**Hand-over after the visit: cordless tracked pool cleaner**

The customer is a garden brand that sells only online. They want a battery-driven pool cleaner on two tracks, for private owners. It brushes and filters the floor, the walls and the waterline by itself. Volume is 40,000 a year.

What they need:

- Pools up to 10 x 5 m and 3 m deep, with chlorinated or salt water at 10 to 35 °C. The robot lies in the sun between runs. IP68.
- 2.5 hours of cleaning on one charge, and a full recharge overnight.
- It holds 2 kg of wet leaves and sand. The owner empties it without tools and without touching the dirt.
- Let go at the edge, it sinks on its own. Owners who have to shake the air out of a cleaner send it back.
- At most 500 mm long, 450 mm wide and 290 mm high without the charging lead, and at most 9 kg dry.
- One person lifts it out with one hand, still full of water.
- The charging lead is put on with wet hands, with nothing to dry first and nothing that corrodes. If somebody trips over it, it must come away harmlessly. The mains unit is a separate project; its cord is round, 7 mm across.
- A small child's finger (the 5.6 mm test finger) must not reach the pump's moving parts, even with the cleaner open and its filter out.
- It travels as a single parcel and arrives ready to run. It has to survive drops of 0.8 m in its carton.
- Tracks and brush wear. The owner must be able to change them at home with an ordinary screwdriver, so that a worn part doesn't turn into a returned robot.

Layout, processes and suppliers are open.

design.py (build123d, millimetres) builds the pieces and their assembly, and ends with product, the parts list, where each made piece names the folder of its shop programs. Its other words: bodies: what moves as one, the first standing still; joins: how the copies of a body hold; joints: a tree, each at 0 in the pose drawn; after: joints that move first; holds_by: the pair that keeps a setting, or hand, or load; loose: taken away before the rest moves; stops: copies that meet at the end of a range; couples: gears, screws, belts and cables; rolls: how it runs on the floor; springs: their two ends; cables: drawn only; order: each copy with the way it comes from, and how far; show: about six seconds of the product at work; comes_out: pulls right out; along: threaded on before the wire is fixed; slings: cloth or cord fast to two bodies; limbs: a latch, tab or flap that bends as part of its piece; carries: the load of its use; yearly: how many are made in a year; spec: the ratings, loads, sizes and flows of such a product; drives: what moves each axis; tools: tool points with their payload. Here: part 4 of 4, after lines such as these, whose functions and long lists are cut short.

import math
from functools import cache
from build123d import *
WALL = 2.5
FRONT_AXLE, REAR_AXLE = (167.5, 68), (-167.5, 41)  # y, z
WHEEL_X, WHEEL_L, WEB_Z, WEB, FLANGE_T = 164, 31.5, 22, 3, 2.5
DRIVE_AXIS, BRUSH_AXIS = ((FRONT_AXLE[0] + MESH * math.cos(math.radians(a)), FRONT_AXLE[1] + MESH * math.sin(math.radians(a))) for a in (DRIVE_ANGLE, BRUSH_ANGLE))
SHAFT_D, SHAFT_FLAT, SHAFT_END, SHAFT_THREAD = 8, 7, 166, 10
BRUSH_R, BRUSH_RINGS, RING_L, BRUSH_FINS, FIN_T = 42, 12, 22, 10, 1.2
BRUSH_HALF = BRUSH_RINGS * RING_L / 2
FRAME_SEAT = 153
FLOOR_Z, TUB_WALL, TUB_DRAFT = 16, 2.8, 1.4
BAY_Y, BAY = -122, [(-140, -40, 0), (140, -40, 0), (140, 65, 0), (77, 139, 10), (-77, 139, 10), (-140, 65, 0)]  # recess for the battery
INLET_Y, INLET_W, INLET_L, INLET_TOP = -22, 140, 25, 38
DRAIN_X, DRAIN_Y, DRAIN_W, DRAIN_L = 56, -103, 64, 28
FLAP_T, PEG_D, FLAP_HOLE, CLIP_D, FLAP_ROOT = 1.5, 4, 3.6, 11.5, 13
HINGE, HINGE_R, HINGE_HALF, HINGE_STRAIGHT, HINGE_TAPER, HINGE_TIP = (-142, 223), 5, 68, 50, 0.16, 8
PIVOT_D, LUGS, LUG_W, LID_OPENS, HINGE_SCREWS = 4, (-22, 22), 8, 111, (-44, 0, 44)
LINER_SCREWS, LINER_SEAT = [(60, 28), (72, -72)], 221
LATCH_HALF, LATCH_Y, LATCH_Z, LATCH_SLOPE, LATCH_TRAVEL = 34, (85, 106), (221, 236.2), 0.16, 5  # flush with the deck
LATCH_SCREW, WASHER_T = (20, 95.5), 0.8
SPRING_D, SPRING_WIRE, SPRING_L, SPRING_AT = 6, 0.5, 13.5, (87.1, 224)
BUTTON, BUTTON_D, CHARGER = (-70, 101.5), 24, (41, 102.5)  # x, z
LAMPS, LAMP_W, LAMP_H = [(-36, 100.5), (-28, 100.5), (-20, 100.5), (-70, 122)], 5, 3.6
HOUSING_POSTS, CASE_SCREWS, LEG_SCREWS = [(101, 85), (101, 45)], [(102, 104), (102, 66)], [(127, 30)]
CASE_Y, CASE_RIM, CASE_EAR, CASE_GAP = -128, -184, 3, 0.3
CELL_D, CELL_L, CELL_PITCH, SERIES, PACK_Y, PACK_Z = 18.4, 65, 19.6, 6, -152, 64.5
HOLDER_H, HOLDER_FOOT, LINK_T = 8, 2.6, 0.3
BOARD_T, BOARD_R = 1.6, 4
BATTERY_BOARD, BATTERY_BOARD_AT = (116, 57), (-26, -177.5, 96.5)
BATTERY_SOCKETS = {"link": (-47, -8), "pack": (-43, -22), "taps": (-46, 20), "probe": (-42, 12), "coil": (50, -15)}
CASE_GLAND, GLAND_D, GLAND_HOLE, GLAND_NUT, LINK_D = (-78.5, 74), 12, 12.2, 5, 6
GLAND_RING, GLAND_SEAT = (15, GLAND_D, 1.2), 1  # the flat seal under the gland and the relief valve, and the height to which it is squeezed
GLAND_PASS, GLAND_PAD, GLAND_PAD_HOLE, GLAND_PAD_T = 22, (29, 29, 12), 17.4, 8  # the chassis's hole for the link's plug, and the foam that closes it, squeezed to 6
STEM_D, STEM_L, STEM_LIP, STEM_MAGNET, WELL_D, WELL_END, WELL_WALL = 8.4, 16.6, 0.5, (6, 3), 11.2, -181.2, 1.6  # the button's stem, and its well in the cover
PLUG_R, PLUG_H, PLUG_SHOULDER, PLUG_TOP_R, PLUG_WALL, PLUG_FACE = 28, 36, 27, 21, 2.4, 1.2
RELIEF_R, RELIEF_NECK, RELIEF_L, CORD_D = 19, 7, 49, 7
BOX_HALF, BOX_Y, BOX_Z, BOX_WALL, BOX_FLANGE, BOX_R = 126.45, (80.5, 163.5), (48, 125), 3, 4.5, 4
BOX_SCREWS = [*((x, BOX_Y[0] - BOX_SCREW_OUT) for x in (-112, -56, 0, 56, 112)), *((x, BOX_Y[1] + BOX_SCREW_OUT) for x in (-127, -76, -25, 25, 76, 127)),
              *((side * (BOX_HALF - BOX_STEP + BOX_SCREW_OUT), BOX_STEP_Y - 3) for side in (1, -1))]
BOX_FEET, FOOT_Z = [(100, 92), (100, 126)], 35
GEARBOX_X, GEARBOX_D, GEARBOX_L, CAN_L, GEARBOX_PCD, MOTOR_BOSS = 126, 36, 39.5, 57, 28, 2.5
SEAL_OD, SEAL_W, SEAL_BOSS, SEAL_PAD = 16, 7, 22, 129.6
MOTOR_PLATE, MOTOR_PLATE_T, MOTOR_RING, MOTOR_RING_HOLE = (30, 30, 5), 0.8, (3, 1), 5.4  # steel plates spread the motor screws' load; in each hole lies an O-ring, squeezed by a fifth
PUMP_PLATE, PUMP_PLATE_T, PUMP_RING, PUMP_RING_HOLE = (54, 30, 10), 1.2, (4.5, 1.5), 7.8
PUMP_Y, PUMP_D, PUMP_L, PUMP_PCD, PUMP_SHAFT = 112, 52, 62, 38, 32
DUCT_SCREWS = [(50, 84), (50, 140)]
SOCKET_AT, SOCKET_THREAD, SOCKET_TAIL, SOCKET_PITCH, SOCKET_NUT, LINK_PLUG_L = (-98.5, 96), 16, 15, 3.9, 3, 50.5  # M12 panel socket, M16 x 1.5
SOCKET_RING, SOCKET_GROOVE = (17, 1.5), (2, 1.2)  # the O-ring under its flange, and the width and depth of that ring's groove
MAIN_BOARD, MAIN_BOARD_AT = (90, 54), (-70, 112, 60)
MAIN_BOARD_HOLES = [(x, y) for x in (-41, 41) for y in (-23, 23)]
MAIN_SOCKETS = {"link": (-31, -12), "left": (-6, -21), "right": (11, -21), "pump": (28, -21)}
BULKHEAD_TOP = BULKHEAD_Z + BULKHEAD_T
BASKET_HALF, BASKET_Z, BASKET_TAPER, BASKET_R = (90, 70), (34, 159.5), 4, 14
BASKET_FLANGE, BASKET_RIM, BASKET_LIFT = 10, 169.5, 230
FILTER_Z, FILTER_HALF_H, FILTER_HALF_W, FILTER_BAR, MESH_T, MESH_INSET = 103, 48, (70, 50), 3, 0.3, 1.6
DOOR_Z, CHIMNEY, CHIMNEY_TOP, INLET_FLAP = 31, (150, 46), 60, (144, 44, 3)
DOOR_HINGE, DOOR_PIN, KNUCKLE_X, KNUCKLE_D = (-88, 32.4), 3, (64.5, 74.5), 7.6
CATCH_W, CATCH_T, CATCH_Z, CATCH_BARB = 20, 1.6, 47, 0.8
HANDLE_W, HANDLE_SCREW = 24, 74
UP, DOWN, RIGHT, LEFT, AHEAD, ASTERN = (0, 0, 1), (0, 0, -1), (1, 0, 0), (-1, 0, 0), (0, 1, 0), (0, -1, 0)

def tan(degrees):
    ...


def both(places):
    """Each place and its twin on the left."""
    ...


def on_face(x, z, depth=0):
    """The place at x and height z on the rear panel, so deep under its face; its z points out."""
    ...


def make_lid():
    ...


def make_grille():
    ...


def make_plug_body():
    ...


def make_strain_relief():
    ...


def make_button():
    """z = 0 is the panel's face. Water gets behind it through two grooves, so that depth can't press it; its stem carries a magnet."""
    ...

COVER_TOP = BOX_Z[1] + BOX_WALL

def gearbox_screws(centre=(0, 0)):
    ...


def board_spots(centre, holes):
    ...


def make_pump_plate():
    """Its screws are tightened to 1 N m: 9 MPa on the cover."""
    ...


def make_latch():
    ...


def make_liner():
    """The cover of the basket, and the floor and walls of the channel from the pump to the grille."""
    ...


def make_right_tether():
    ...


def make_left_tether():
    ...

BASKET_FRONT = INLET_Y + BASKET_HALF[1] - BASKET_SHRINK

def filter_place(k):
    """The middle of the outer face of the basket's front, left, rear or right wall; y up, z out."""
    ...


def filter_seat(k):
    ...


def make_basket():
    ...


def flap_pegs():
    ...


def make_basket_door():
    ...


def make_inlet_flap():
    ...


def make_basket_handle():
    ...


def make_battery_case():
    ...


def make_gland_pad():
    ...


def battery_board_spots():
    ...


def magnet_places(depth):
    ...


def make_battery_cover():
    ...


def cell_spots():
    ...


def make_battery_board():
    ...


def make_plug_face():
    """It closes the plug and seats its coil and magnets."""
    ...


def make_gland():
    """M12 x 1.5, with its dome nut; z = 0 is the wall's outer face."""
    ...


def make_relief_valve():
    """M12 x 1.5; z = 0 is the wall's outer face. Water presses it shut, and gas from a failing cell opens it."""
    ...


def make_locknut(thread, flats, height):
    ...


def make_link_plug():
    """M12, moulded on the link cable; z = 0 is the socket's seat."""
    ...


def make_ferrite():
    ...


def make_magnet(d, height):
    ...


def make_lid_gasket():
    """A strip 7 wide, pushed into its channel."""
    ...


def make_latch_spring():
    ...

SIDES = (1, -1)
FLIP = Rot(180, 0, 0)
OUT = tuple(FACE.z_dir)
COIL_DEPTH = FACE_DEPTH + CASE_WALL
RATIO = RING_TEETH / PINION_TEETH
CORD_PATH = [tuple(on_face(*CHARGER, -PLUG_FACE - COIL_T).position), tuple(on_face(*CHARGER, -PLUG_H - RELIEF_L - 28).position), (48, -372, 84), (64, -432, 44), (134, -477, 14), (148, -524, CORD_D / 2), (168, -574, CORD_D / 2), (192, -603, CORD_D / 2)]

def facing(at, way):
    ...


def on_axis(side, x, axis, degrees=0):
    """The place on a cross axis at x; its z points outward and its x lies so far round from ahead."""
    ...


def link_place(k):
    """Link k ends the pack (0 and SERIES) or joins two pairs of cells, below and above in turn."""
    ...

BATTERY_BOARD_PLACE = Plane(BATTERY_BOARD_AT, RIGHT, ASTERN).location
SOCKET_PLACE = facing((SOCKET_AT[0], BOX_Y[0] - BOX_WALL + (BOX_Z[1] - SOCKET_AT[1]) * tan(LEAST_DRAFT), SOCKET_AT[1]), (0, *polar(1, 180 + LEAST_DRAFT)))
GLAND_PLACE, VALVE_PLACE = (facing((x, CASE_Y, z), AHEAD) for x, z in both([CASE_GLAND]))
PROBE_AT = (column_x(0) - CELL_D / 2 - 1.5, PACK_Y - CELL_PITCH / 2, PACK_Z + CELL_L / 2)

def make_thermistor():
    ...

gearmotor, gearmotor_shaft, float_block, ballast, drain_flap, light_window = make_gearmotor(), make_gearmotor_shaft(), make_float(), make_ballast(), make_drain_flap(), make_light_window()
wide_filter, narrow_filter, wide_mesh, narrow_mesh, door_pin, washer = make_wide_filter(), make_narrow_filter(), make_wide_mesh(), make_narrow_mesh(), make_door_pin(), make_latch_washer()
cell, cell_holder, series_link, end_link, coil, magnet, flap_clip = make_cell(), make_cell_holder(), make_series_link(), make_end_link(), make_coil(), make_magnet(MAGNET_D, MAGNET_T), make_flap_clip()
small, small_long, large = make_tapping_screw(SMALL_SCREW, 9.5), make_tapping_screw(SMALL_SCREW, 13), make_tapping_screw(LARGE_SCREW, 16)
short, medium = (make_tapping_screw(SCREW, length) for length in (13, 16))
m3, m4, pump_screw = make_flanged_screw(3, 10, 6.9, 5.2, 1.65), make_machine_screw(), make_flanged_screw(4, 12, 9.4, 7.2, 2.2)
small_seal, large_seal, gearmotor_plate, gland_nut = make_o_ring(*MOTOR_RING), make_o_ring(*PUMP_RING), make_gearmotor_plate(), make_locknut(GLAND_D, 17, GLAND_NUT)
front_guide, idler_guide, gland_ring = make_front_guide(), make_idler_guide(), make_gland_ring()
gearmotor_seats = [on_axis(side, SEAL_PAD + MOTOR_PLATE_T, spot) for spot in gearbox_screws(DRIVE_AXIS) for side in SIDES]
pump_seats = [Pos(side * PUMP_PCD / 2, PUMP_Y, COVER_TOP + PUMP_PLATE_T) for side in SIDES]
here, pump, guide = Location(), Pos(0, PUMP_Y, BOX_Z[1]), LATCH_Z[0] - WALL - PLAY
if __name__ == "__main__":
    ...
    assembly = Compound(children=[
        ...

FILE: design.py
        SOCKET_PLACE * Pos(0, 0, -BOX_WALL - SOCKET_NUT) * make_locknut(SOCKET_THREAD, 19, SOCKET_NUT),  # Socket nut-1
        SOCKET_PLACE * make_link_plug(),  # Link plug-1
        *[Pos(*spot, MAIN_BOARD_AT[2] + BOARD_T) * small for spot in board_spots(MAIN_BOARD_AT, MAIN_BOARD_HOLES)],  # Main board screw
        *[on_axis(side, SEAL_PAD, DRIVE_AXIS) * gearmotor_plate for side in SIDES],  # Gearmotor plate
        *[seat * Pos(0, 0, -MOTOR_PLATE_T / 2) * small_seal for seat in gearmotor_seats],  # Gearmotor O-ring
        *[seat * m3 for seat in gearmotor_seats],  # Gearmotor screw
        Pos(0, PUMP_Y, COVER_TOP) * make_pump_plate(),  # Pump plate-1
        *[seat * Pos(0, 0, -PUMP_PLATE_T / 2) * large_seal for seat in pump_seats],  # Pump O-ring
        *[seat * pump_screw for seat in pump_seats],  # Pump screw
        *[Pos(*spot, COVER_TOP) * short for spot in BOX_SCREWS],  # Box screw
        *[Pos(*spot, BULKHEAD_TOP) * medium for spot in both(DUCT_SCREWS)],  # Duct screw
        *[facing((*spot, FOOT_Z - WALL), DOWN) * short for spot in both(BOX_FEET)],  # Foot screw

        here * make_lid(),  # Lid-1
        here * make_liner(),  # Liner-1
        here * make_lid_gasket(),  # Lid gasket-1
        here * make_grille(),  # Grille-1
        *[facing((*spot, LINER_SEAT), DOWN) * short for spot in both(LINER_SCREWS)],  # Liner screw
        here * make_right_tether(),  # Right tether-1
        here * make_left_tether(),  # Left tether-1
        here * make_latch(),  # Latch-1
        facing((0, *SPRING_AT), AHEAD) * make_latch_spring(),  # Latch spring-1
        *[facing((*spot, guide), DOWN) * washer for spot in both([LATCH_SCREW])],  # Latch washer
        *[facing((*spot, guide - WASHER_T), DOWN) * small for spot in both([LATCH_SCREW])],  # Latch screw

        here * make_basket(),  # Basket-1
        here * make_basket_handle(),  # Basket handle-1
        here * make_basket_door(),  # Basket door-1
        Pos(0, INLET_Y, CHIMNEY_TOP) * make_inlet_flap(),  # Inlet flap-1
        *[Pos(*spot, CHIMNEY_TOP + FLAP_T) * flap_clip for spot in flap_pegs()],  # Inlet clip
        *[filter_seat(k) * wide_filter for k in (0, 2)],  # Wide filter
        *[filter_seat(k) * wide_mesh for k in (0, 2)],  # Wide mesh
        *[filter_seat(k) * narrow_filter for k in (1, 3)],  # Narrow filter
        *[filter_seat(k) * narrow_mesh for k in (1, 3)],  # Narrow mesh
        *[on_axis(side, KNUCKLE_X[0] + 0.4, DOOR_HINGE) * door_pin for side in SIDES],  # Door pin
        *[facing((0, INLET_Y + way * HANDLE_SCREW, BASKET_Z[1] - WALL - 0.6), DOWN) * small for way in SIDES],  # Handle screw

        here * make_battery_case(),  # Battery case-1
        here * make_battery_cover(),  # Battery cover-1
        BATTERY_BOARD_PLACE * make_battery_board(),  # Battery board-1
        on_face(*BUTTON) * make_button(),  # Button-1
        on_face(*BUTTON, STEM_L - STEM_LIP) * make_magnet(*STEM_MAGNET),  # Button magnet-1
        GLAND_PLACE * make_gland(),  # Gland-1
        VALVE_PLACE * make_relief_valve(),  # Relief valve-1
        *[place * Pos(0, 0, (GLAND_SEAT - GLAND_RING[2]) / 2) * gland_ring for place in (GLAND_PLACE, VALVE_PLACE)],  # Gland ring
        *[place * Pos(0, 0, -WALL - GLAND_NUT) * gland_nut for place in (GLAND_PLACE, VALVE_PLACE)],  # Gland nut
        GLAND_PLACE * Pos(0, 0, (BAY_Y - CASE_Y - GLAND_PAD_T) / 2) * make_gland_pad(),  # Gland pad-1
        *[on_face(*lamp) * light_window for lamp in LAMPS],  # Light window
        *[Pos(x, PACK_Y + y, PACK_Z + CELL_L * (n // 2 % 2)) * Rot(180 * (n // 2 % 2), 0, 0) * cell for n, (x, y) in enumerate(cell_spots())],  # Cell
        *[place * cell_holder for place in (Pos(0, PACK_Y, PACK_Z), Pos(0, PACK_Y, PACK_Z + CELL_L) * FLIP)],  # Cell holder
        *[link_place(k) * series_link for k in range(1, SERIES)],  # Series link
        *[link_place(k) * end_link for k in (0, SERIES)],  # End link
        Pos(PROBE_AT) * make_thermistor(),  # Thermistor-1
        *[place * coil for place in (on_face(*CHARGER, COIL_DEPTH) * FLIP, on_face(*CHARGER, -PLUG_FACE))],  # Coil
        *[place * magnet for place in (*(place * FLIP for place in magnet_places(COIL_DEPTH)), *magnet_places(-PLUG_FACE))],  # Magnet
        *[facing((x, BATTERY_BOARD_AT[1], z), AHEAD) * small for x, z in battery_board_spots()],  # Battery board screw
        *[facing((x, CASE_RIM + CASE_EAR, z), AHEAD) * medium for x, z in both(CASE_SCREWS)],  # Case screw

        on_face(*CHARGER) * make_plug_body(),  # Plug body-1
        on_face(*CHARGER) * make_plug_face(),  # Plug face-1
        on_face(*CHARGER, -PLUG_H) * make_strain_relief(),  # Strain relief-1
        facing((Vector(CORD_PATH[2]) + Vector(CORD_PATH[3])) / 2, Vector(CORD_PATH[3]) - Vector(CORD_PATH[2])) * make_ferrite(),  # Ferrite-1
    ])


# ---------------------------------------------------------------- product

WHITE, BLUE, BLACK, GREY = "#f1eeea plastic", "#4a78dc plastic", "#15161a plastic", "#8d9096 plastic"
MADE = {  # material, finish
    "Chassis": ("PP", BLACK), "Shell": ("ASA", WHITE), "Deck": ("ASA", WHITE), "Grip": ("ASA", WHITE), "Hinge cover": ("ASA", WHITE), "Rear housing": ("ASA", BLACK), "Rear panel": ("ASA", BLUE),
    "Right frame": ("PP-GF30", BLACK), "Left frame": ("PP-GF30", BLACK), "Right cover": ("ASA", BLACK), "Left cover": ("ASA", BLACK), "Drain flap": ("rubber EPDM", "black rubber"),
    "Ballast": ("stainless steel 316", "stainless steel"),
    "Track": ("TPU", "#45474b plastic"), "Front wheel": ("acetal (POM)", BLACK), "Idler": ("acetal (POM)", BLACK), "Front cap": ("ASA", WHITE), "Idler cap": ("ASA", WHITE),
    "Front guide": ("acetal (POM)", BLACK), "Idler guide": ("acetal (POM)", BLACK),
    "Gearmotor plate": ("stainless steel 316", "stainless steel"), "Pump plate": ("stainless steel 316", "stainless steel"), "Gland pad": ("foam", BLACK),
    "Retainer": ("acetal (POM)", WHITE), "Pinion": ("acetal (POM)", WHITE), "Brush journal": ("acetal (POM)", WHITE), "Brush shaft": ("stainless steel 316", "stainless steel"),
    "Brush tube": ("PVC", GREY), "Brush plug": ("acetal (POM)", BLACK), "Brush ring": ("TPE", GREY),
    "Motor box": ("PP-GF30", GREY), "Motor cover": ("PP-GF30", GREY), "Main board": ("FR4", "green plastic"), "Impeller": ("PP-GF30", BLACK), "Throat": ("PP", BLACK), "Hood": ("PP", BLACK), "Bulkhead": ("PP", BLACK), "Float": ("foam", WHITE),
    "Lid": ("PC", "#11162b plastic"), "Liner": ("PP", BLACK), "Grille": ("ASA", BLUE), "Latch": ("acetal (POM)", WHITE), "Latch spring": ("stainless steel 316", "stainless steel"),
    "Basket": ("PP", GREY), "Basket handle": ("PP", GREY), "Basket door": ("PP", GREY), "Inlet flap": ("rubber EPDM", "black rubber"),
    "Wide filter": ("PP", GREY), "Narrow filter": ("PP", GREY), "Wide mesh": ("fabric", WHITE), "Narrow mesh": ("fabric", WHITE),
    "Battery case": ("PC-ABS V0", BLACK), "Battery cover": ("PC-ABS V0", BLACK), "Battery board": ("FR4", "green plastic"), "Button": ("silicone", "#9b9da1 plastic"), "Light window": ("PC", "#1c2440 plastic"),
    "Cell holder": ("PC-ABS V0", BLACK), "Series link": ("steel DC01", "nickel"), "End link": ("steel DC01", "nickel"),
    "Plug body": ("ASA", WHITE), "Plug face": ("ASA", WHITE), "Strain relief": ("TPU", BLACK),
}
SCREWS = {
    "TAPPING 2.9x9.5": ["Hinge", "Main board", "Battery board", "Latch", "Handle", "Grip"], "TAPPING 2.9x13": ["Deck"], "TAPPING 3.5x13": ["Panel", "Box", "Foot", "Liner", "Housing", "Cover"],
    "TAPPING 3.5x16": ["Duct", "Case"], "TAPPING 3.9x16": ["Shell", "Frame", "Axle"], "ISO7045 M4x10": ["Pinion", "Impeller"],
}  # the metric screws go in with threadlocker
GEARMOTOR = "planetary gear motor 36 mm, brushed, 24 V 20 W, 51:1, 110 rpm unloaded, 1.5 N m; to order: boss 16, shaft 8 x 40 tapped M4"
PUMP_MOTOR = "brushed DC motor 52 mm, 24 V 40 W, 2800 rpm, 0.13 N m; to order: boss 16, shaft 8 x 32 tapped M4"


def tapped(d, pitch, spots, top, depth):
    return [{"male": False, "d": d, "pitch": pitch, "from": [x, y, top], "to": [x, y, top - depth]} for x, y in spots]


def male(d, pitch, top, length):
    return [{"male": True, "d": d, "pitch": pitch, "from": [0, 0, top], "to": [0, 0, top - length]}]


def copies(name, *numbers):
    return [f"{name}-{n}" for n in numbers]


def first(name, count):
    return copies(name, *range(1, count + 1))


def put(names, way=None, travel=40, **more):
    return {"put": [names] if isinstance(names, str) else names, **({"from": list(way), "travel": travel} if way else {}), **more}


def hinge(name, at, axis=RIGHT, on="chassis", moves=None, **more):
    return {"name": name, "type": "hinge", "on": on, "moves": moves or name, "at": list(at), "axis": list(axis), **more}


def cable(d, finish, *corners, body="chassis", bend=3.4):
    """A cable through corners that are rounded to bend times its diameter."""
    spots = [Vector(corner) for corner in corners]
    ways = [(b - a).normalized() for a, b in zip(spots, spots[1:])]
    through = [(spots[0], ways[0])]
    for spot, u, v in zip(spots[1:], ways, ways[1:]):
        reach = bend * d * tan(u.get_angle(v) / 2)
        through += [(spot - u * reach, u), (spot + v * reach, v)]
    return {"d": d, "finish": finish, "through": [[body, [round(c, 2) for c in spot], [round(c, 3) for c in way]] for spot, way in [*through, (spots[-1], ways[-1])]]}


def main_socket(name, pin=0, height=8):
    u, v = MAIN_SOCKETS[name]
    return Vector(MAIN_BOARD_AT) + (u + pin, v, BOARD_T + height)


def battery_socket(name, pin=0, height=-8):
    u, v = BATTERY_SOCKETS[name]
    return (BATTERY_BOARD_PLACE * Pos(u + pin, v, height)).position


def link_leads():
    """The cable from the battery's gland along the left wall to its plug, and the four leads from that plug's socket to the main board."""
    (x, z), start, end = CASE_GLAND, battery_socket("link"), (SOCKET_PLACE * Pos(0, 0, 30)).position
    leads = [cable(LINK_D, "black rubber", start, start + (0, 8, 0), (x, CASE_Y - 15, z), (x, CASE_Y + 31.5, z), (end.X, CASE_Y + 43, z), (end.X, -55, z), (end.X, -15, end.Z), end, bend=3.05)]
    for k, (colour, u, v) in enumerate((("red", -0.5, 0.5), ("black", -0.5, -0.5), ("white", 0.5, -0.5), ("blue", 0.5, 0.5))):
        tail, pin = Vector(SOCKET_AT[0] + SOCKET_PITCH * u, SOCKET_PLACE.position.Y + SOCKET_TAIL + 4, SOCKET_AT[1] + SOCKET_PITCH * v), main_socket("link", 3.96 * (k - 1.5))
        leads.append(cable(1.8, f"{colour} plastic", tail, tail + (0, 13 + 4 * v, 0), pin + (0, 0, 9), pin))
    return leads


def motor_leads():
    (y, z), end, leads = DRIVE_AXIS, GEARBOX_X - GEARBOX_L - CAN_L - 5, []
    for way, colour in zip(SIDES, ("red plastic", "black plastic")):
        for side, name, lane in ((-1, "left", 0), (1, "right", -4)):
            start, turn, level, run = main_socket(name, 1.25 * way), side * (end - 8 - way), 75, y + 3 + lane - way
            leads.append(cable(1.5, colour, start, (start.X, start.Y, level), (start.X, 122 - way, level), (-36, run, level), (turn, run, level), (turn, y, z + 12 * way), (side * end, y, z + 12 * way), bend=3))
        start, terminal, loop = main_socket("pump", -2 * way), Vector(-PUMP_D / 2 - 4, PUMP_Y - 5 * way, BOX_Z[1] + 16 - PUMP_L), (-76, 112 - 2 * way)  # a loop lets the cover come off with its motor
        leads.append(cable(1.5, colour, start, (start.X, start.Y, loop[1]), (loop[0], start.Y, loop[1]), (loop[0], terminal.Y, loop[1]), (loop[0], terminal.Y, terminal.Z), terminal))
    return leads


def pack_leads():
    """From each link's tab, each in a lane of its own, round the board's edge to the sockets on its back; and those of the thermistor and the coil.
    Each lies in a loop that lets the cover stand 60 mm off the case, or the board off the cover, while it is plugged. The link cable then slides in its gland, which is tightened last."""
    leads, back = [], CASE_Y - 11.5
    for k in range(SERIES + 1):
        tab, power = link_place(k).position + (0, -CELL_PITCH - 2, LINK_T / 2), k in (0, SERIES)
        end = battery_socket("pack", 2 if k else -2) if power else battery_socket("taps", 2.5 * (3 - k))
        lane, level, turn = tab.Y - 1.6 - 1.8 * (k // 2), tab.Z + (0.8 if k % 2 else -0.7 if k else -2.4), end.X if power or k % 2 else -63 - 0.6 * k
        corners = [(tab.X - 6, lane, level), (turn, lane, level), (turn, back, level), *([(turn, back, end.Z - 10 - k), (end.X, back, end.Z - 5)] if turn != end.X else []), (end.X, back, end.Z)]
        leads.append(cable(1.8 if power else 1, ("black plastic", *["white plastic"] * (SERIES - 1), "red plastic")[k], tab, *corners, end, bend=3))
    for way in SIDES:
        bead, end, coil_end = Vector(PROBE_AT) + (-1.5, 0.5 * way, 3), battery_socket("probe", 1.25 * way), battery_socket("coil", 1.25 * way, BOARD_T + 7)
        side, front = -82 + way, back - 6 - way
        leads.append(cable(0.8, "black plastic", bead, (side, bead.Y, bead.Z), (side, front, bead.Z), (side, front, end.Z + way), (end.X, front, end.Z + way), end))
        start, far = on_face(CHARGER[0] + way, CHARGER[1] - 21.5, COIL_DEPTH + 1.4).position, CHARGER[0] + 34 + way
        leads.append(cable(1.2, "copper", start, (start.X, start.Y, 77 - way), (far, start.Y, 77 - way), (far, coil_end.Y - 6, 86 + way), (coil_end.X, coil_end.Y - 6, 86 + way), coil_end, bend=3))
    return leads


def side_steps(n, name, way):
    """What goes on from one side, once frames and brush are there."""
    return [put(f"Pinion-{n}", way), put("Brush journal-1" if n == 1 else "Pinion-3", way), put(copies("Pinion screw", n, n + 2), way),
            put(f"{name} cover-1", way), put(copies("Cover screw", n, n + 2), way),
            {"group": f"{name} track", "steps": [put(f"Track-{n}"), put([f"Front wheel-{n}", f"Idler-{n}"], way), put([f"Front guide-{n}", f"Idler guide-{n}"], [-c for c in way])]}, put(f"@{name} track", way, 50),
            put(copies("Retainer", n, n + 2), way), put(copies("Axle screw", n, n + 2), way), put([f"Front cap-{n}", f"Idler cap-{n}"], way)]


IN = [-c for c in OUT]
UNPLUGGED, RUN = 80, 300
PAIRS = ((1, "right", RIGHT), (2, "left", LEFT))
TETHERS = ["Right tether-1", "Left tether-1"]
FILTERS = [("Wide", 1), ("Narrow", 1), ("Wide", 2), ("Narrow", 2)]
ORDER = [
    put("Chassis-1"), put(first("Drain flap", 2), DOWN), put(first("Drain clip", 6), DOWN),
    {"group": "pack", "steps": [put("Cell holder-1"), put(first("Cell", 2 * SERIES), UP), put("Cell holder-2", UP), put(copies("Series link", 1, 3, 5), UP),
                                put(copies("Series link", 2, 4) + first("End link", 2), DOWN), put("Thermistor-1", LEFT)]},
    {"group": "battery cover", "steps": [put("Battery cover-1"), put(first("Light window", 4) + ["Coil-1"] + first("Magnet", 2), IN), put("Battery board-1", AHEAD), put(first("Battery board screw", 4), AHEAD)]},
    *({"group": part.lower(), "steps": [put(f"{part}-1"), put(f"Gland ring-{n}", ASTERN)]} for n, part in ((1, "Gland"), (2, "Relief valve"))),
    {"group": "battery", "steps": [put("Battery case-1"), put("@gland", AHEAD), put("@relief valve", AHEAD), put(first("Gland nut", 2), ASTERN, 70), put("@pack", ASTERN, 70), put("@battery cover", ASTERN)]},
    {"group": "button", "steps": [put("Button-1"), put("Button magnet-1", IN)]},
    {"group": "rear", "steps": [put("Rear panel-1"), put("@button", IN), put("Rear housing-1", AHEAD, 60), put(first("Panel screw", 2), AHEAD, 100), put("@battery", AHEAD, 110), put(first("Case screw", 4), AHEAD, 100),
                                put("Ballast-2", AHEAD), put("Ballast-1", AHEAD), put("Gland pad-1", AHEAD)]},
    put("@rear", ASTERN, 90),
    {"group": "pump", "steps": [put("Motor cover-1"), put(["Pump motor-1", "Pump shaft-1"], DOWN), put("Pump plate-1", UP), put(first("Pump O-ring", 2), UP), put(first("Pump screw", 2), UP), put("Shaft seal-3", UP), put("Shaft seal-4", UP)]},
    {"group": "socket", "steps": [put("Link socket-1"), put("Socket O-ring-1", -SOCKET_PLACE.z_axis.direction)]},
    {"group": "motor unit", "steps": [
        put("Motor box-1"), put("Main board-1", UP, 80), put(first("Main board screw", 4), UP, 80), put("@socket", SOCKET_PLACE.z_axis.direction), put("Socket nut-1", -SOCKET_PLACE.z_axis.direction, 20),
        *(step for n, _, way in PAIRS for step in (put([f"Gearmotor-{n}", f"Gearmotor shaft-{n}"], path=[[-42 * way[0], 0, 0], [0, 0, 60]]), put(f"Gearmotor plate-{n}", way, 50),
                                                  *(put(copies(f"Gearmotor {part}", n, n + 2, n + 4, n + 6), way) for part in ("O-ring", "screw")), put(f"Shaft seal-{n}", way, 50))),
        put("Box seal-1", UP), put("@pump", UP, 80), put(first("Box screw", len(BOX_SCREWS)), UP), put("Impeller-1", UP), put("Impeller screw-1", UP)]},
    put("@motor unit", UP, 150), put("Link plug-1", SOCKET_PLACE.z_axis.direction, 20),
    *(step for n, name, way in PAIRS for step in (put(f"{name.title()} frame-1", way), put(copies("Frame screw", n, n + 2, n + 4, n + 6) + copies("Housing screw", n, n + 2), way), put(copies("Bush", n, n + 2), way))),
    put(first("Foot screw", 4), DOWN),
    {"group": "brush", "steps": [put("Brush tube-1"), *(put(ring_copy, RIGHT, 2 * BRUSH_HALF + 10) for ring_copy in first("Brush ring", BRUSH_RINGS)), put("Brush plug-1", RIGHT), put("Brush plug-2", LEFT)]},
    put("@brush", AHEAD, 100), put("Brush shaft-1", RIGHT, 2 * SHAFT_END + 20), *side_steps(1, "Right", RIGHT), *side_steps(2, "Left", LEFT),
    put("Throat-1", UP, 60), put("Hood-1", UP), put("Bulkhead-1", UP, 140), put(first("Duct screw", 4), UP, 90), put(first("Float", 2), UP),
    *({"group": f"filter {k}", "steps": [put(f"{kind} mesh-{n}"), put(f"{kind} filter-{n}", filter_place(k).z_axis.direction)]} for k, (kind, n) in enumerate(FILTERS)),
    {"group": "door", "steps": [put("Basket door-1"), put("Inlet flap-1", UP), put(first("Inlet clip", 3), UP)]},
    {"group": "basket", "steps": [put("Basket-1"), *(put(f"@filter {k}", path=[list(filter_place(k).z_axis.direction * -14), [0, 0, 130]]) for k in range(4)), put("Basket handle-1", UP), put(first("Handle screw", 2), DOWN, 14),
                                  put("@door", DOWN), put("Door pin-1", RIGHT), put("Door pin-2", LEFT)]},
    put("@basket", UP, 160),
    {"group": "lid", "steps": [put("Liner-1"), put("Lid gasket-1", DOWN), put("Hinge cover-1", UP), put("Grille-1", UP), put("Lid-1", UP, 70), put(first("Liner screw", 4), DOWN, 70)]},
    {"group": "top", "steps": [put("Shell-1"), put("Grip-1", DOWN, 130), put(first("Grip screw", 2), DOWN), put("Deck-1", UP, 70), put(first("Deck screw", 4), DOWN), put("@lid", UP, 80), put(first("Hinge screw", 3), DOWN), put(TETHERS, in_place="threaded"),
                               put("Latch spring-1", UP), put("Latch-1", UP), put(first("Latch washer", 2), DOWN), put(first("Latch screw", 2), DOWN)]},
    put("@top", UP, 130), put(first("Shell screw", 4), DOWN, 150),
    {"group": "plug face", "steps": [put("Plug face-1"), put(["Coil-2", *copies("Magnet", 3, 4)], OUT)]},
    {"group": "plug", "steps": [put("Plug body-1"), put("Strain relief-1", OUT), put("@plug face", IN)]},
    put("@plug", OUT), put("Ferrite-1", in_place="threaded"),  # the ferrite comes moulded on its cord
]

product = {
    "name": "Cordless tracked pool cleaner",
    "yearly": 40000,
    "pieces": {
        **{name: {"folder": name.lower().replace(" ", "_"), "material": material, "finish": finish} for name, (material, finish) in MADE.items()},
        **{f"{use} screw": {"bought": size, "finish": "stainless steel", "material": "stainless steel 316"} for size, uses in SCREWS.items() for use in uses},
        "Brush shaft": {"folder": "brush_shaft", "material": "stainless steel 316", "finish": "stainless steel", "threads": [*tapped(4, 0.7, [(0, 0)], SHAFT_END, SHAFT_THREAD), *tapped(4, 0.7, [(0, 0)], -SHAFT_END, -SHAFT_THREAD)]},
        "Gearmotor": {"bought": GEARMOTOR, "finish": "zinc steel", "grams": 410, "threads": tapped(3, 0.5, gearbox_screws(), 0, 7)},
        "Gearmotor shaft": {"bought": GEARMOTOR, "finish": "stainless steel", "material": "stainless steel 316", "grams": 20, "threads": tapped(4, 0.7, [(0, 0)], SHAFT_END - GEARBOX_X, SHAFT_THREAD)},
        "Pump motor": {"bought": PUMP_MOTOR, "finish": "zinc steel", "grams": 630, "threads": tapped(4, 0.7, both([(PUMP_PCD / 2, 0)]), 0, 8.5)},
        "Pump shaft": {"bought": PUMP_MOTOR, "finish": "stainless steel", "material": "stainless steel 316", "grams": 17, "threads": tapped(4, 0.7, [(0, 0)], PUMP_SHAFT, SHAFT_THREAD)},
        "Shaft seal": {"bought": "rotary shaft seal 8 x 16 x 7, type A, NBR, stainless spring", "finish": "black rubber", "material": "rubber NBR", "grams": 2},
        "Gearmotor screw": {"bought": "flanged button screw M3 x 10, ISO 7380-2, A4", "finish": "stainless steel", "material": "stainless steel 316", "grams": 0.75, "threads": male(3, 0.5, 0, 10)},
        "Pump screw": {"bought": "flanged button screw M4 x 12, ISO 7380-2, A4", "finish": "stainless steel", "material": "stainless steel 316", "grams": 1.7, "threads": male(4, 0.7, 0, 12)},
        **{f"{use} O-ring": {"bought": f"O-ring {bore} x {cord}, EPDM", "finish": "black rubber", "material": "rubber EPDM", "grams": grams} for use, (bore, cord), grams in (("Gearmotor", MOTOR_RING, 0.01), ("Pump", PUMP_RING, 0.04), ("Socket", SOCKET_RING, 0.12))},
        "Box seal": {"bought": "O-ring 210 x 3, EPDM", "finish": "black rubber", "material": "rubber EPDM", "grams": 6},
        "Lid gasket": {"bought": "sealing strip 7 x 5, soft EPDM foam, by the metre", "finish": "black rubber", "material": "foam", "grams": 2.4},
        "Relief valve": {"bought": "battery pressure relief valve M12 x 1.5, opens at 0.3 bar, PA6, IP68", "finish": BLACK, "material": "PA6", "grams": 2, "threads": male(GLAND_D, 1.5, 0, 8)},
        "Bush": {"bought": "flanged plain bush 14 x 16 x 12, flange 22, plastic", "finish": "#d9c98c plastic", "material": "acetal (POM)", "grams": 1},
        "Gland": {"bought": "submersible cable gland M12 x 1.5 for a 6 mm cable, PA6, IP68", "finish": BLACK, "material": "PA6", "grams": 4, "threads": male(GLAND_D, 1.5, 0, 8)},
        "Gland ring": {"bought": "flat sealing ring for M12, 12 x 15 x 1.2, EPDM", "finish": "black rubber", "material": "rubber EPDM", "grams": 0.1},

        "Gland nut": {"bought": "gland locknut M12 x 1.5, nylon", "finish": BLACK, "material": "PA6", "grams": 1, "threads": tapped(GLAND_D, 1.5, [(0, 0)], GLAND_NUT, GLAND_NUT)},
        "Link socket": {"bought": "M12 panel socket, T-coded, 4 poles, 12 A, IP68, thread M16 x 1.5, stainless", "finish": "stainless steel", "material": "stainless steel 316", "grams": 18,
                        "threads": [*male(SOCKET_THREAD, 1.5, 0, SOCKET_TAIL), *tapped(12, 1, [(0, 0)], 4, 9)]},
        "Socket nut": {"bought": "locknut M16 x 1.5, 19 across flats, stainless", "finish": "stainless steel", "material": "stainless steel 316", "grams": 2.6, "threads": tapped(SOCKET_THREAD, 1.5, [(0, 0)], SOCKET_NUT, SOCKET_NUT)},
        "Link plug": {"bought": "M12 plug, T-coded, 4 poles, 12 A, IP68, moulded on its cable", "finish": BLACK, "grams": 25, "threads": male(12, 1, 4, 8.5)},
        **{f"{name.title()} tether": {"bought": "braided polyester cord 1.5 mm, 500 N, with a crimped stop on each end", "finish": BLACK, "material": "fabric", "grams": 0.8} for _, name, _ in PAIRS},
        "Cell": {"bought": "lithium-ion cell 18650, 3.6 V 3.0 Ah, steel can", "finish": "nickel", "material": "steel DC01", "grams": 45},
        "Thermistor": {"bought": "NTC thermistor 10 k, epoxy bead with leads", "finish": BLACK, "grams": 0.3},
        "Coil": {"bought": "wireless power coil 46 mm on ferrite, 24 uH, 30 W", "finish": "copper", "grams": 20},
        "Magnet": {"bought": "MAGNET 10x5"},
        "Button magnet": {"bought": "samarium-cobalt disc magnet 6 x 3, epoxy coated", "finish": BLACK, "grams": 0.7},
        "Door pin": {"bought": "knurled pin 3 x 16 for plastics, A4", "finish": "stainless steel", "material": "stainless steel 316", "grams": 0.9},
        "Latch washer": {"bought": "large washer M3, DIN 9021, A4", "finish": "stainless steel", "material": "stainless steel 316", "grams": 0.35},
        **{f"{use} clip": {"bought": "push-on retaining washer for a 4 mm stud, 11.5 across, A4", "finish": "stainless steel", "material": "stainless steel 316", "grams": 0.2} for use in ("Drain", "Inlet")},
        "Ferrite": {"bought": "moulded ferrite sleeve 18 x 30 for a 7 mm cable", "finish": BLACK, "grams": 22},
    },
    "bodies": {
        "chassis": ["Chassis-1"],
        **{f"{name} wheel": [f"Front wheel-{n}", f"Front cap-{n}", f"Front guide-{n}"] for n, name, _ in PAIRS},
        **{f"{name} idler": [f"Idler-{n}", f"Idler cap-{n}", f"Idler guide-{n}"] for n, name, _ in PAIRS},
        **{f"{name} pinion": [f"Pinion-{n}", f"Gearmotor shaft-{n}", f"Pinion screw-{n}"] for n, name, _ in PAIRS},
        "brush": ["Brush shaft-1", "Brush tube-1", "Brush journal-1", "Pinion-3", *first("Brush plug", 2), *first("Brush ring", BRUSH_RINGS), *copies("Pinion screw", 3, 4)],
        "impeller": ["Impeller-1", "Pump shaft-1", "Impeller screw-1"],
        "latch": ["Latch-1", *first("Latch washer", 2), *first("Latch screw", 2)],
        "lid": ["Lid-1", "Liner-1", "Lid gasket-1", "Grille-1", *first("Liner screw", 4)],
        "basket": ["Basket-1", "Basket handle-1", *first("Handle screw", 2), *first("Door pin", 2), *(f"{kind} {part}-{n}" for kind, n in FILTERS for part in ("filter", "mesh"))],
        "door": ["Basket door-1", "Inlet flap-1", *first("Inlet clip", 3)],
        "plug": ["Plug body-1", "Plug face-1", "Strain relief-1", "Coil-2", "Ferrite-1", *copies("Magnet", 3, 4)],
    },
    "joins": [
        *([f"{end} {part}-{n}", f"{wheel}-{n}", "snap"] for end, wheel in (("Front", "Front wheel"), ("Idler", "Idler")) for part in ("cap", "guide") for n in (1, 2)),
        *(join for n, name, _ in PAIRS for join in ([f"Bush-{n}", "Motor box-1", "press"], [f"Bush-{n + 2}", f"{name.title()} frame-1", "press"])),
        ["Lid gasket-1", "Liner-1", "press"],
        *([seal, "Motor box-1" if k < 2 else "Motor cover-1", "press"] for k, seal in enumerate(first("Shaft seal", 4))),
        *([block, "Bulkhead-1", "press"] for block in first("Float", 2)),
        *([part, "Chassis-1", "press"] for part in first("Drain flap", 2) + first("Drain clip", 6)), *([part, "Basket door-1", "press"] for part in ["Inlet flap-1", *first("Inlet clip", 3)]),
        *([f"{kind} filter-{n}", f"{kind} mesh-{n}", "overmould"] for kind, n in FILTERS), *([f"{kind} filter-{n}", "Basket-1", "snap"] for kind, n in FILTERS),
        *([pin, "Basket-1", "press"] for pin in first("Door pin", 2)),
        ["Button magnet-1", "Button-1", "snap"], ["Battery cover-1", "Battery case-1", "weld"], *([part, "Battery cover-1", "glue"] for part in ("Coil-1", *first("Magnet", 2), *first("Light window", 4))),
        *([cell_copy, holder, "glue"] for cell_copy in first("Cell", 2 * SERIES) for holder in first("Cell holder", 2)), ["Thermistor-1", "Cell-2", "glue"], *([holder, "Battery case-1", "glue"] for holder in first("Cell holder", 2)),
        *([f"Series link-{k}", cell_copy, "weld"] for k in range(1, SERIES) for cell_copy in copies("Cell", *range(2 * k - 1, 2 * k + 3))),
        *([f"End link-{n}", cell_copy, "weld"] for n, k in ((1, 1), (2, 2 * SERIES - 1)) for cell_copy in copies("Cell", k, k + 1)),
        ["Plug face-1", "Plug body-1", "weld"], ["Strain relief-1", "Plug body-1", "snap"], *([part, "Plug face-1", "glue"] for part in ("Coil-2", *copies("Magnet", 3, 4))),
    ],
    "joints": [
        *(joint for _, name, way in PAIRS for joint in (hinge(f"{name} track", (way[0] * (WHEEL_X + WEB_Z / 2), *FRONT_AXLE), LEFT, moves=f"{name} wheel"),
                                                         hinge(f"{name} idler", (way[0] * (WHEEL_X + WEB_Z / 2), *REAR_AXLE), LEFT), hinge(f"{name} pinion", (way[0] * FRAME_SEAT, *DRIVE_AXIS), LEFT))),
        hinge("brush", (0, *BRUSH_AXIS), LEFT),
        hinge("impeller", (0, PUMP_Y, BOX_Z[1]), UP),
        {"name": "latch", "type": "slide", "on": "chassis", "moves": "latch", "at": [0, LATCH_SCREW[1], LATCH_Z[0]], "axis": list(AHEAD), "range": [0, LATCH_TRAVEL]},
        hinge("lid", (0, *HINGE), range=[0, LID_OPENS], after={"latch": LATCH_TRAVEL}),
        {"name": "basket", "type": "slide", "on": "chassis", "moves": "basket", "at": [0, INLET_Y, DOOR_Z], "axis": list(UP), "range": [0, BASKET_LIFT], "comes_out": True, "holds_by": "hand", "after": {"latch": LATCH_TRAVEL, "lid": LID_OPENS}},
        hinge("door", (0, *DOOR_HINGE), LEFT, on="basket", range=[0, 90], after={"latch": LATCH_TRAVEL, "lid": LID_OPENS, "basket": BASKET_LIFT, "catch": 6}, holds_by=["Basket door-1", "Basket-1"]),
        {"name": "plug", "type": "slide", "on": "chassis", "moves": "plug", "at": list(on_face(*CHARGER).position), "axis": list(ASTERN), "range": [0, UNPLUGGED + RUN], "loose": True, "holds_by": ["Magnet-3", "Magnet-1"]},
    ],
    "stops": [
        {"joint": "latch", "at": 0, "between": ["Latch-1", "Deck-1"]}, {"joint": "latch", "at": LATCH_TRAVEL, "between": ["Latch-1", "Deck-1"]},
        {"joint": "lid", "at": 0, "between": ["Lid-1", "Shell-1"]},
        {"joint": "basket", "at": 0, "between": ["Basket door-1", "Chassis-1"]}, {"joint": "door", "at": 0, "between": ["Basket door-1", "Basket-1"]},
    ],
    "limbs": [
        {"name": "catch", "of": "Basket door-1", "box": [[-CATCH_W / 2 - 1, BASKET_FRONT + 2, BASKET_Z[0] + 0.5], [CATCH_W / 2 + 1, BASKET_FRONT + 6, CATCH_Z + 6]], "at": [0, BASKET_FRONT + 4, BASKET_Z[0]], "axis": list(LEFT), "range": [0, 6]},
        {"name": "inlet flap", "of": "Inlet flap-1", "box": [[-CHIMNEY[0] / 2, FLAP_ROOT - CHIMNEY[1] / 2, -1], [CHIMNEY[0] / 2, CHIMNEY[1] / 2, FLAP_T + 1]], "at": [0, INLET_Y + FLAP_ROOT - CHIMNEY[1] / 2, CHIMNEY_TOP + FLAP_T / 2], "axis": list(RIGHT), "range": [0, 70]},
        *({"name": f"{name} drain", "of": f"Drain flap-{n}", "box": [[-DRAIN_W / 2 - 1, -DRAIN_L / 2 - 1, -1], [DRAIN_W / 2 + 1, DRAIN_L / 2 - FLAP_ROOT, FLAP_T + 1]],
           "at": [way[0] * DRAIN_X, DRAIN_Y + DRAIN_L / 2 - FLAP_ROOT, FLOOR_Z - FLAP_T / 2], "axis": list(RIGHT), "range": [0, 35]} for n, name, way in PAIRS),
    ],
    "slings": [[cord, "lid", "chassis"] for cord in TETHERS],
    "springs": [{"copy": "Latch spring-1", "from": ["latch", [0, *SPRING_AT]], "to": ["chassis", [0, SPRING_AT[0] + SPRING_L, SPRING_AT[1]]]}],
    "couples": [
        *({"follows": f"{name} pinion", "drive": f"{name} track", "ratio": RATIO, "between": [f"Pinion-{n}", f"Front wheel-{n}"]} for n, name, _ in PAIRS),
        *({"follows": f"{name} idler", "drive": f"{name} track", "between": [f"Idler-{n}", f"Front wheel-{n}"], "belt": f"Track-{n}"} for n, name, _ in PAIRS),
        {"follows": "brush", "drive": "left track", "ratio": RATIO, "between": ["Pinion-3", "Front wheel-2"]},
    ],
    "rolls": {"along": list(AHEAD), "wheels": [[f"{name} track", f"Front wheel-{n}"] for n, name, _ in PAIRS]},
    "drives": [
        *({"joint": f"{name} track", "by": [f"Gearmotor-{n}", f"Gearmotor shaft-{n}"], "rated": 5.4, "peak": 8, "speed": 138} for n, name, _ in PAIRS),
        {"joint": "impeller", "by": ["Pump motor-1", "Pump shaft-1"], "rated": 0.13, "peak": 0.17, "speed": 15120},
    ],
    "tools": [{"on": "Basket-1", "at": [0, INLET_Y, FILTER_Z], "payload_kg": 2}],
    # Rails: the pack, 6S2P, gives 21.6 V (18 to 25.2) through a 7.5 A fuse and the power switch on the battery board; 1.8 A on the floor, 2.2 A on a wall, 5.9 A with all drives at their limits.
    # The link cable (2 x 0.75 mm2 and a serial pair) takes it through the M12 plug to the main board, where a converter makes 3.3 V, 0.1 A for the controller and the motion sensor.
    # Each gearmotor has an H-bridge that is limited to 1.5 A, and the pump a switch that is limited to 2.9 A; each has a pair of leads with a keyed plug (AWG 22 and JST XH for the tracks, 0.5 mm2 and VH for the pump). There are no brakes or encoders.
    # The pump runs at 1,800 rpm on the floor (9.5 m3/h, 0.11 N m, 28 W; 39 W with tracks and boards) and at 2,000 on a wall (10.5 m3/h, 0.13 N m, 37 W). Out of the water its current falls, and it is stopped.
    # The button brings its magnet near a Hall switch on the battery board, whose controller wakes the protection chip and has it close or open the power switch; that stops all drives. The four lamps are on that board too.
    # Five taps and the thermistor go to the protection chip. The coil feeds the rectifier; the plug's cord comes from the transmitter, which regulates the charge (25.2 V, 1 A) and is left out.
    "cables": [*link_leads(), *motor_leads(), *pack_leads(), cable(CORD_D, "black rubber", *CORD_PATH, body="plug", bend=7)],
    "order": ORDER,
    "show": [
        {"move": {"plug": UNPLUGGED}, "seconds": 0.6},
        {"light": True, "seconds": 0.3},
        {"move": {"roll": RUN, "plug": UNPLUGGED + RUN, "impeller": 3600, "inlet flap": 60}, "seconds": 2, "steady": True},
        {"move": {"roll": 0, "plug": UNPLUGGED, "impeller": 7200, "inlet flap": 0}, "seconds": 1.5, "steady": True},
        {"move": {"latch": LATCH_TRAVEL}, "seconds": 0.3},
        {"move": {"lid": LID_OPENS}, "seconds": 0.8},
        {"move": {"basket": BASKET_LIFT}, "seconds": 1},
    ],
    "carries": [{"on": ["Basket door-1"], "newtons": 20}],  # a fill of wet leaves and sand, and the water that stands below the mesh
    "spec": {"grams": 8100, "volts": 21.6, "watts": 39, "ip": 68, "run_hours": 2.5},
}
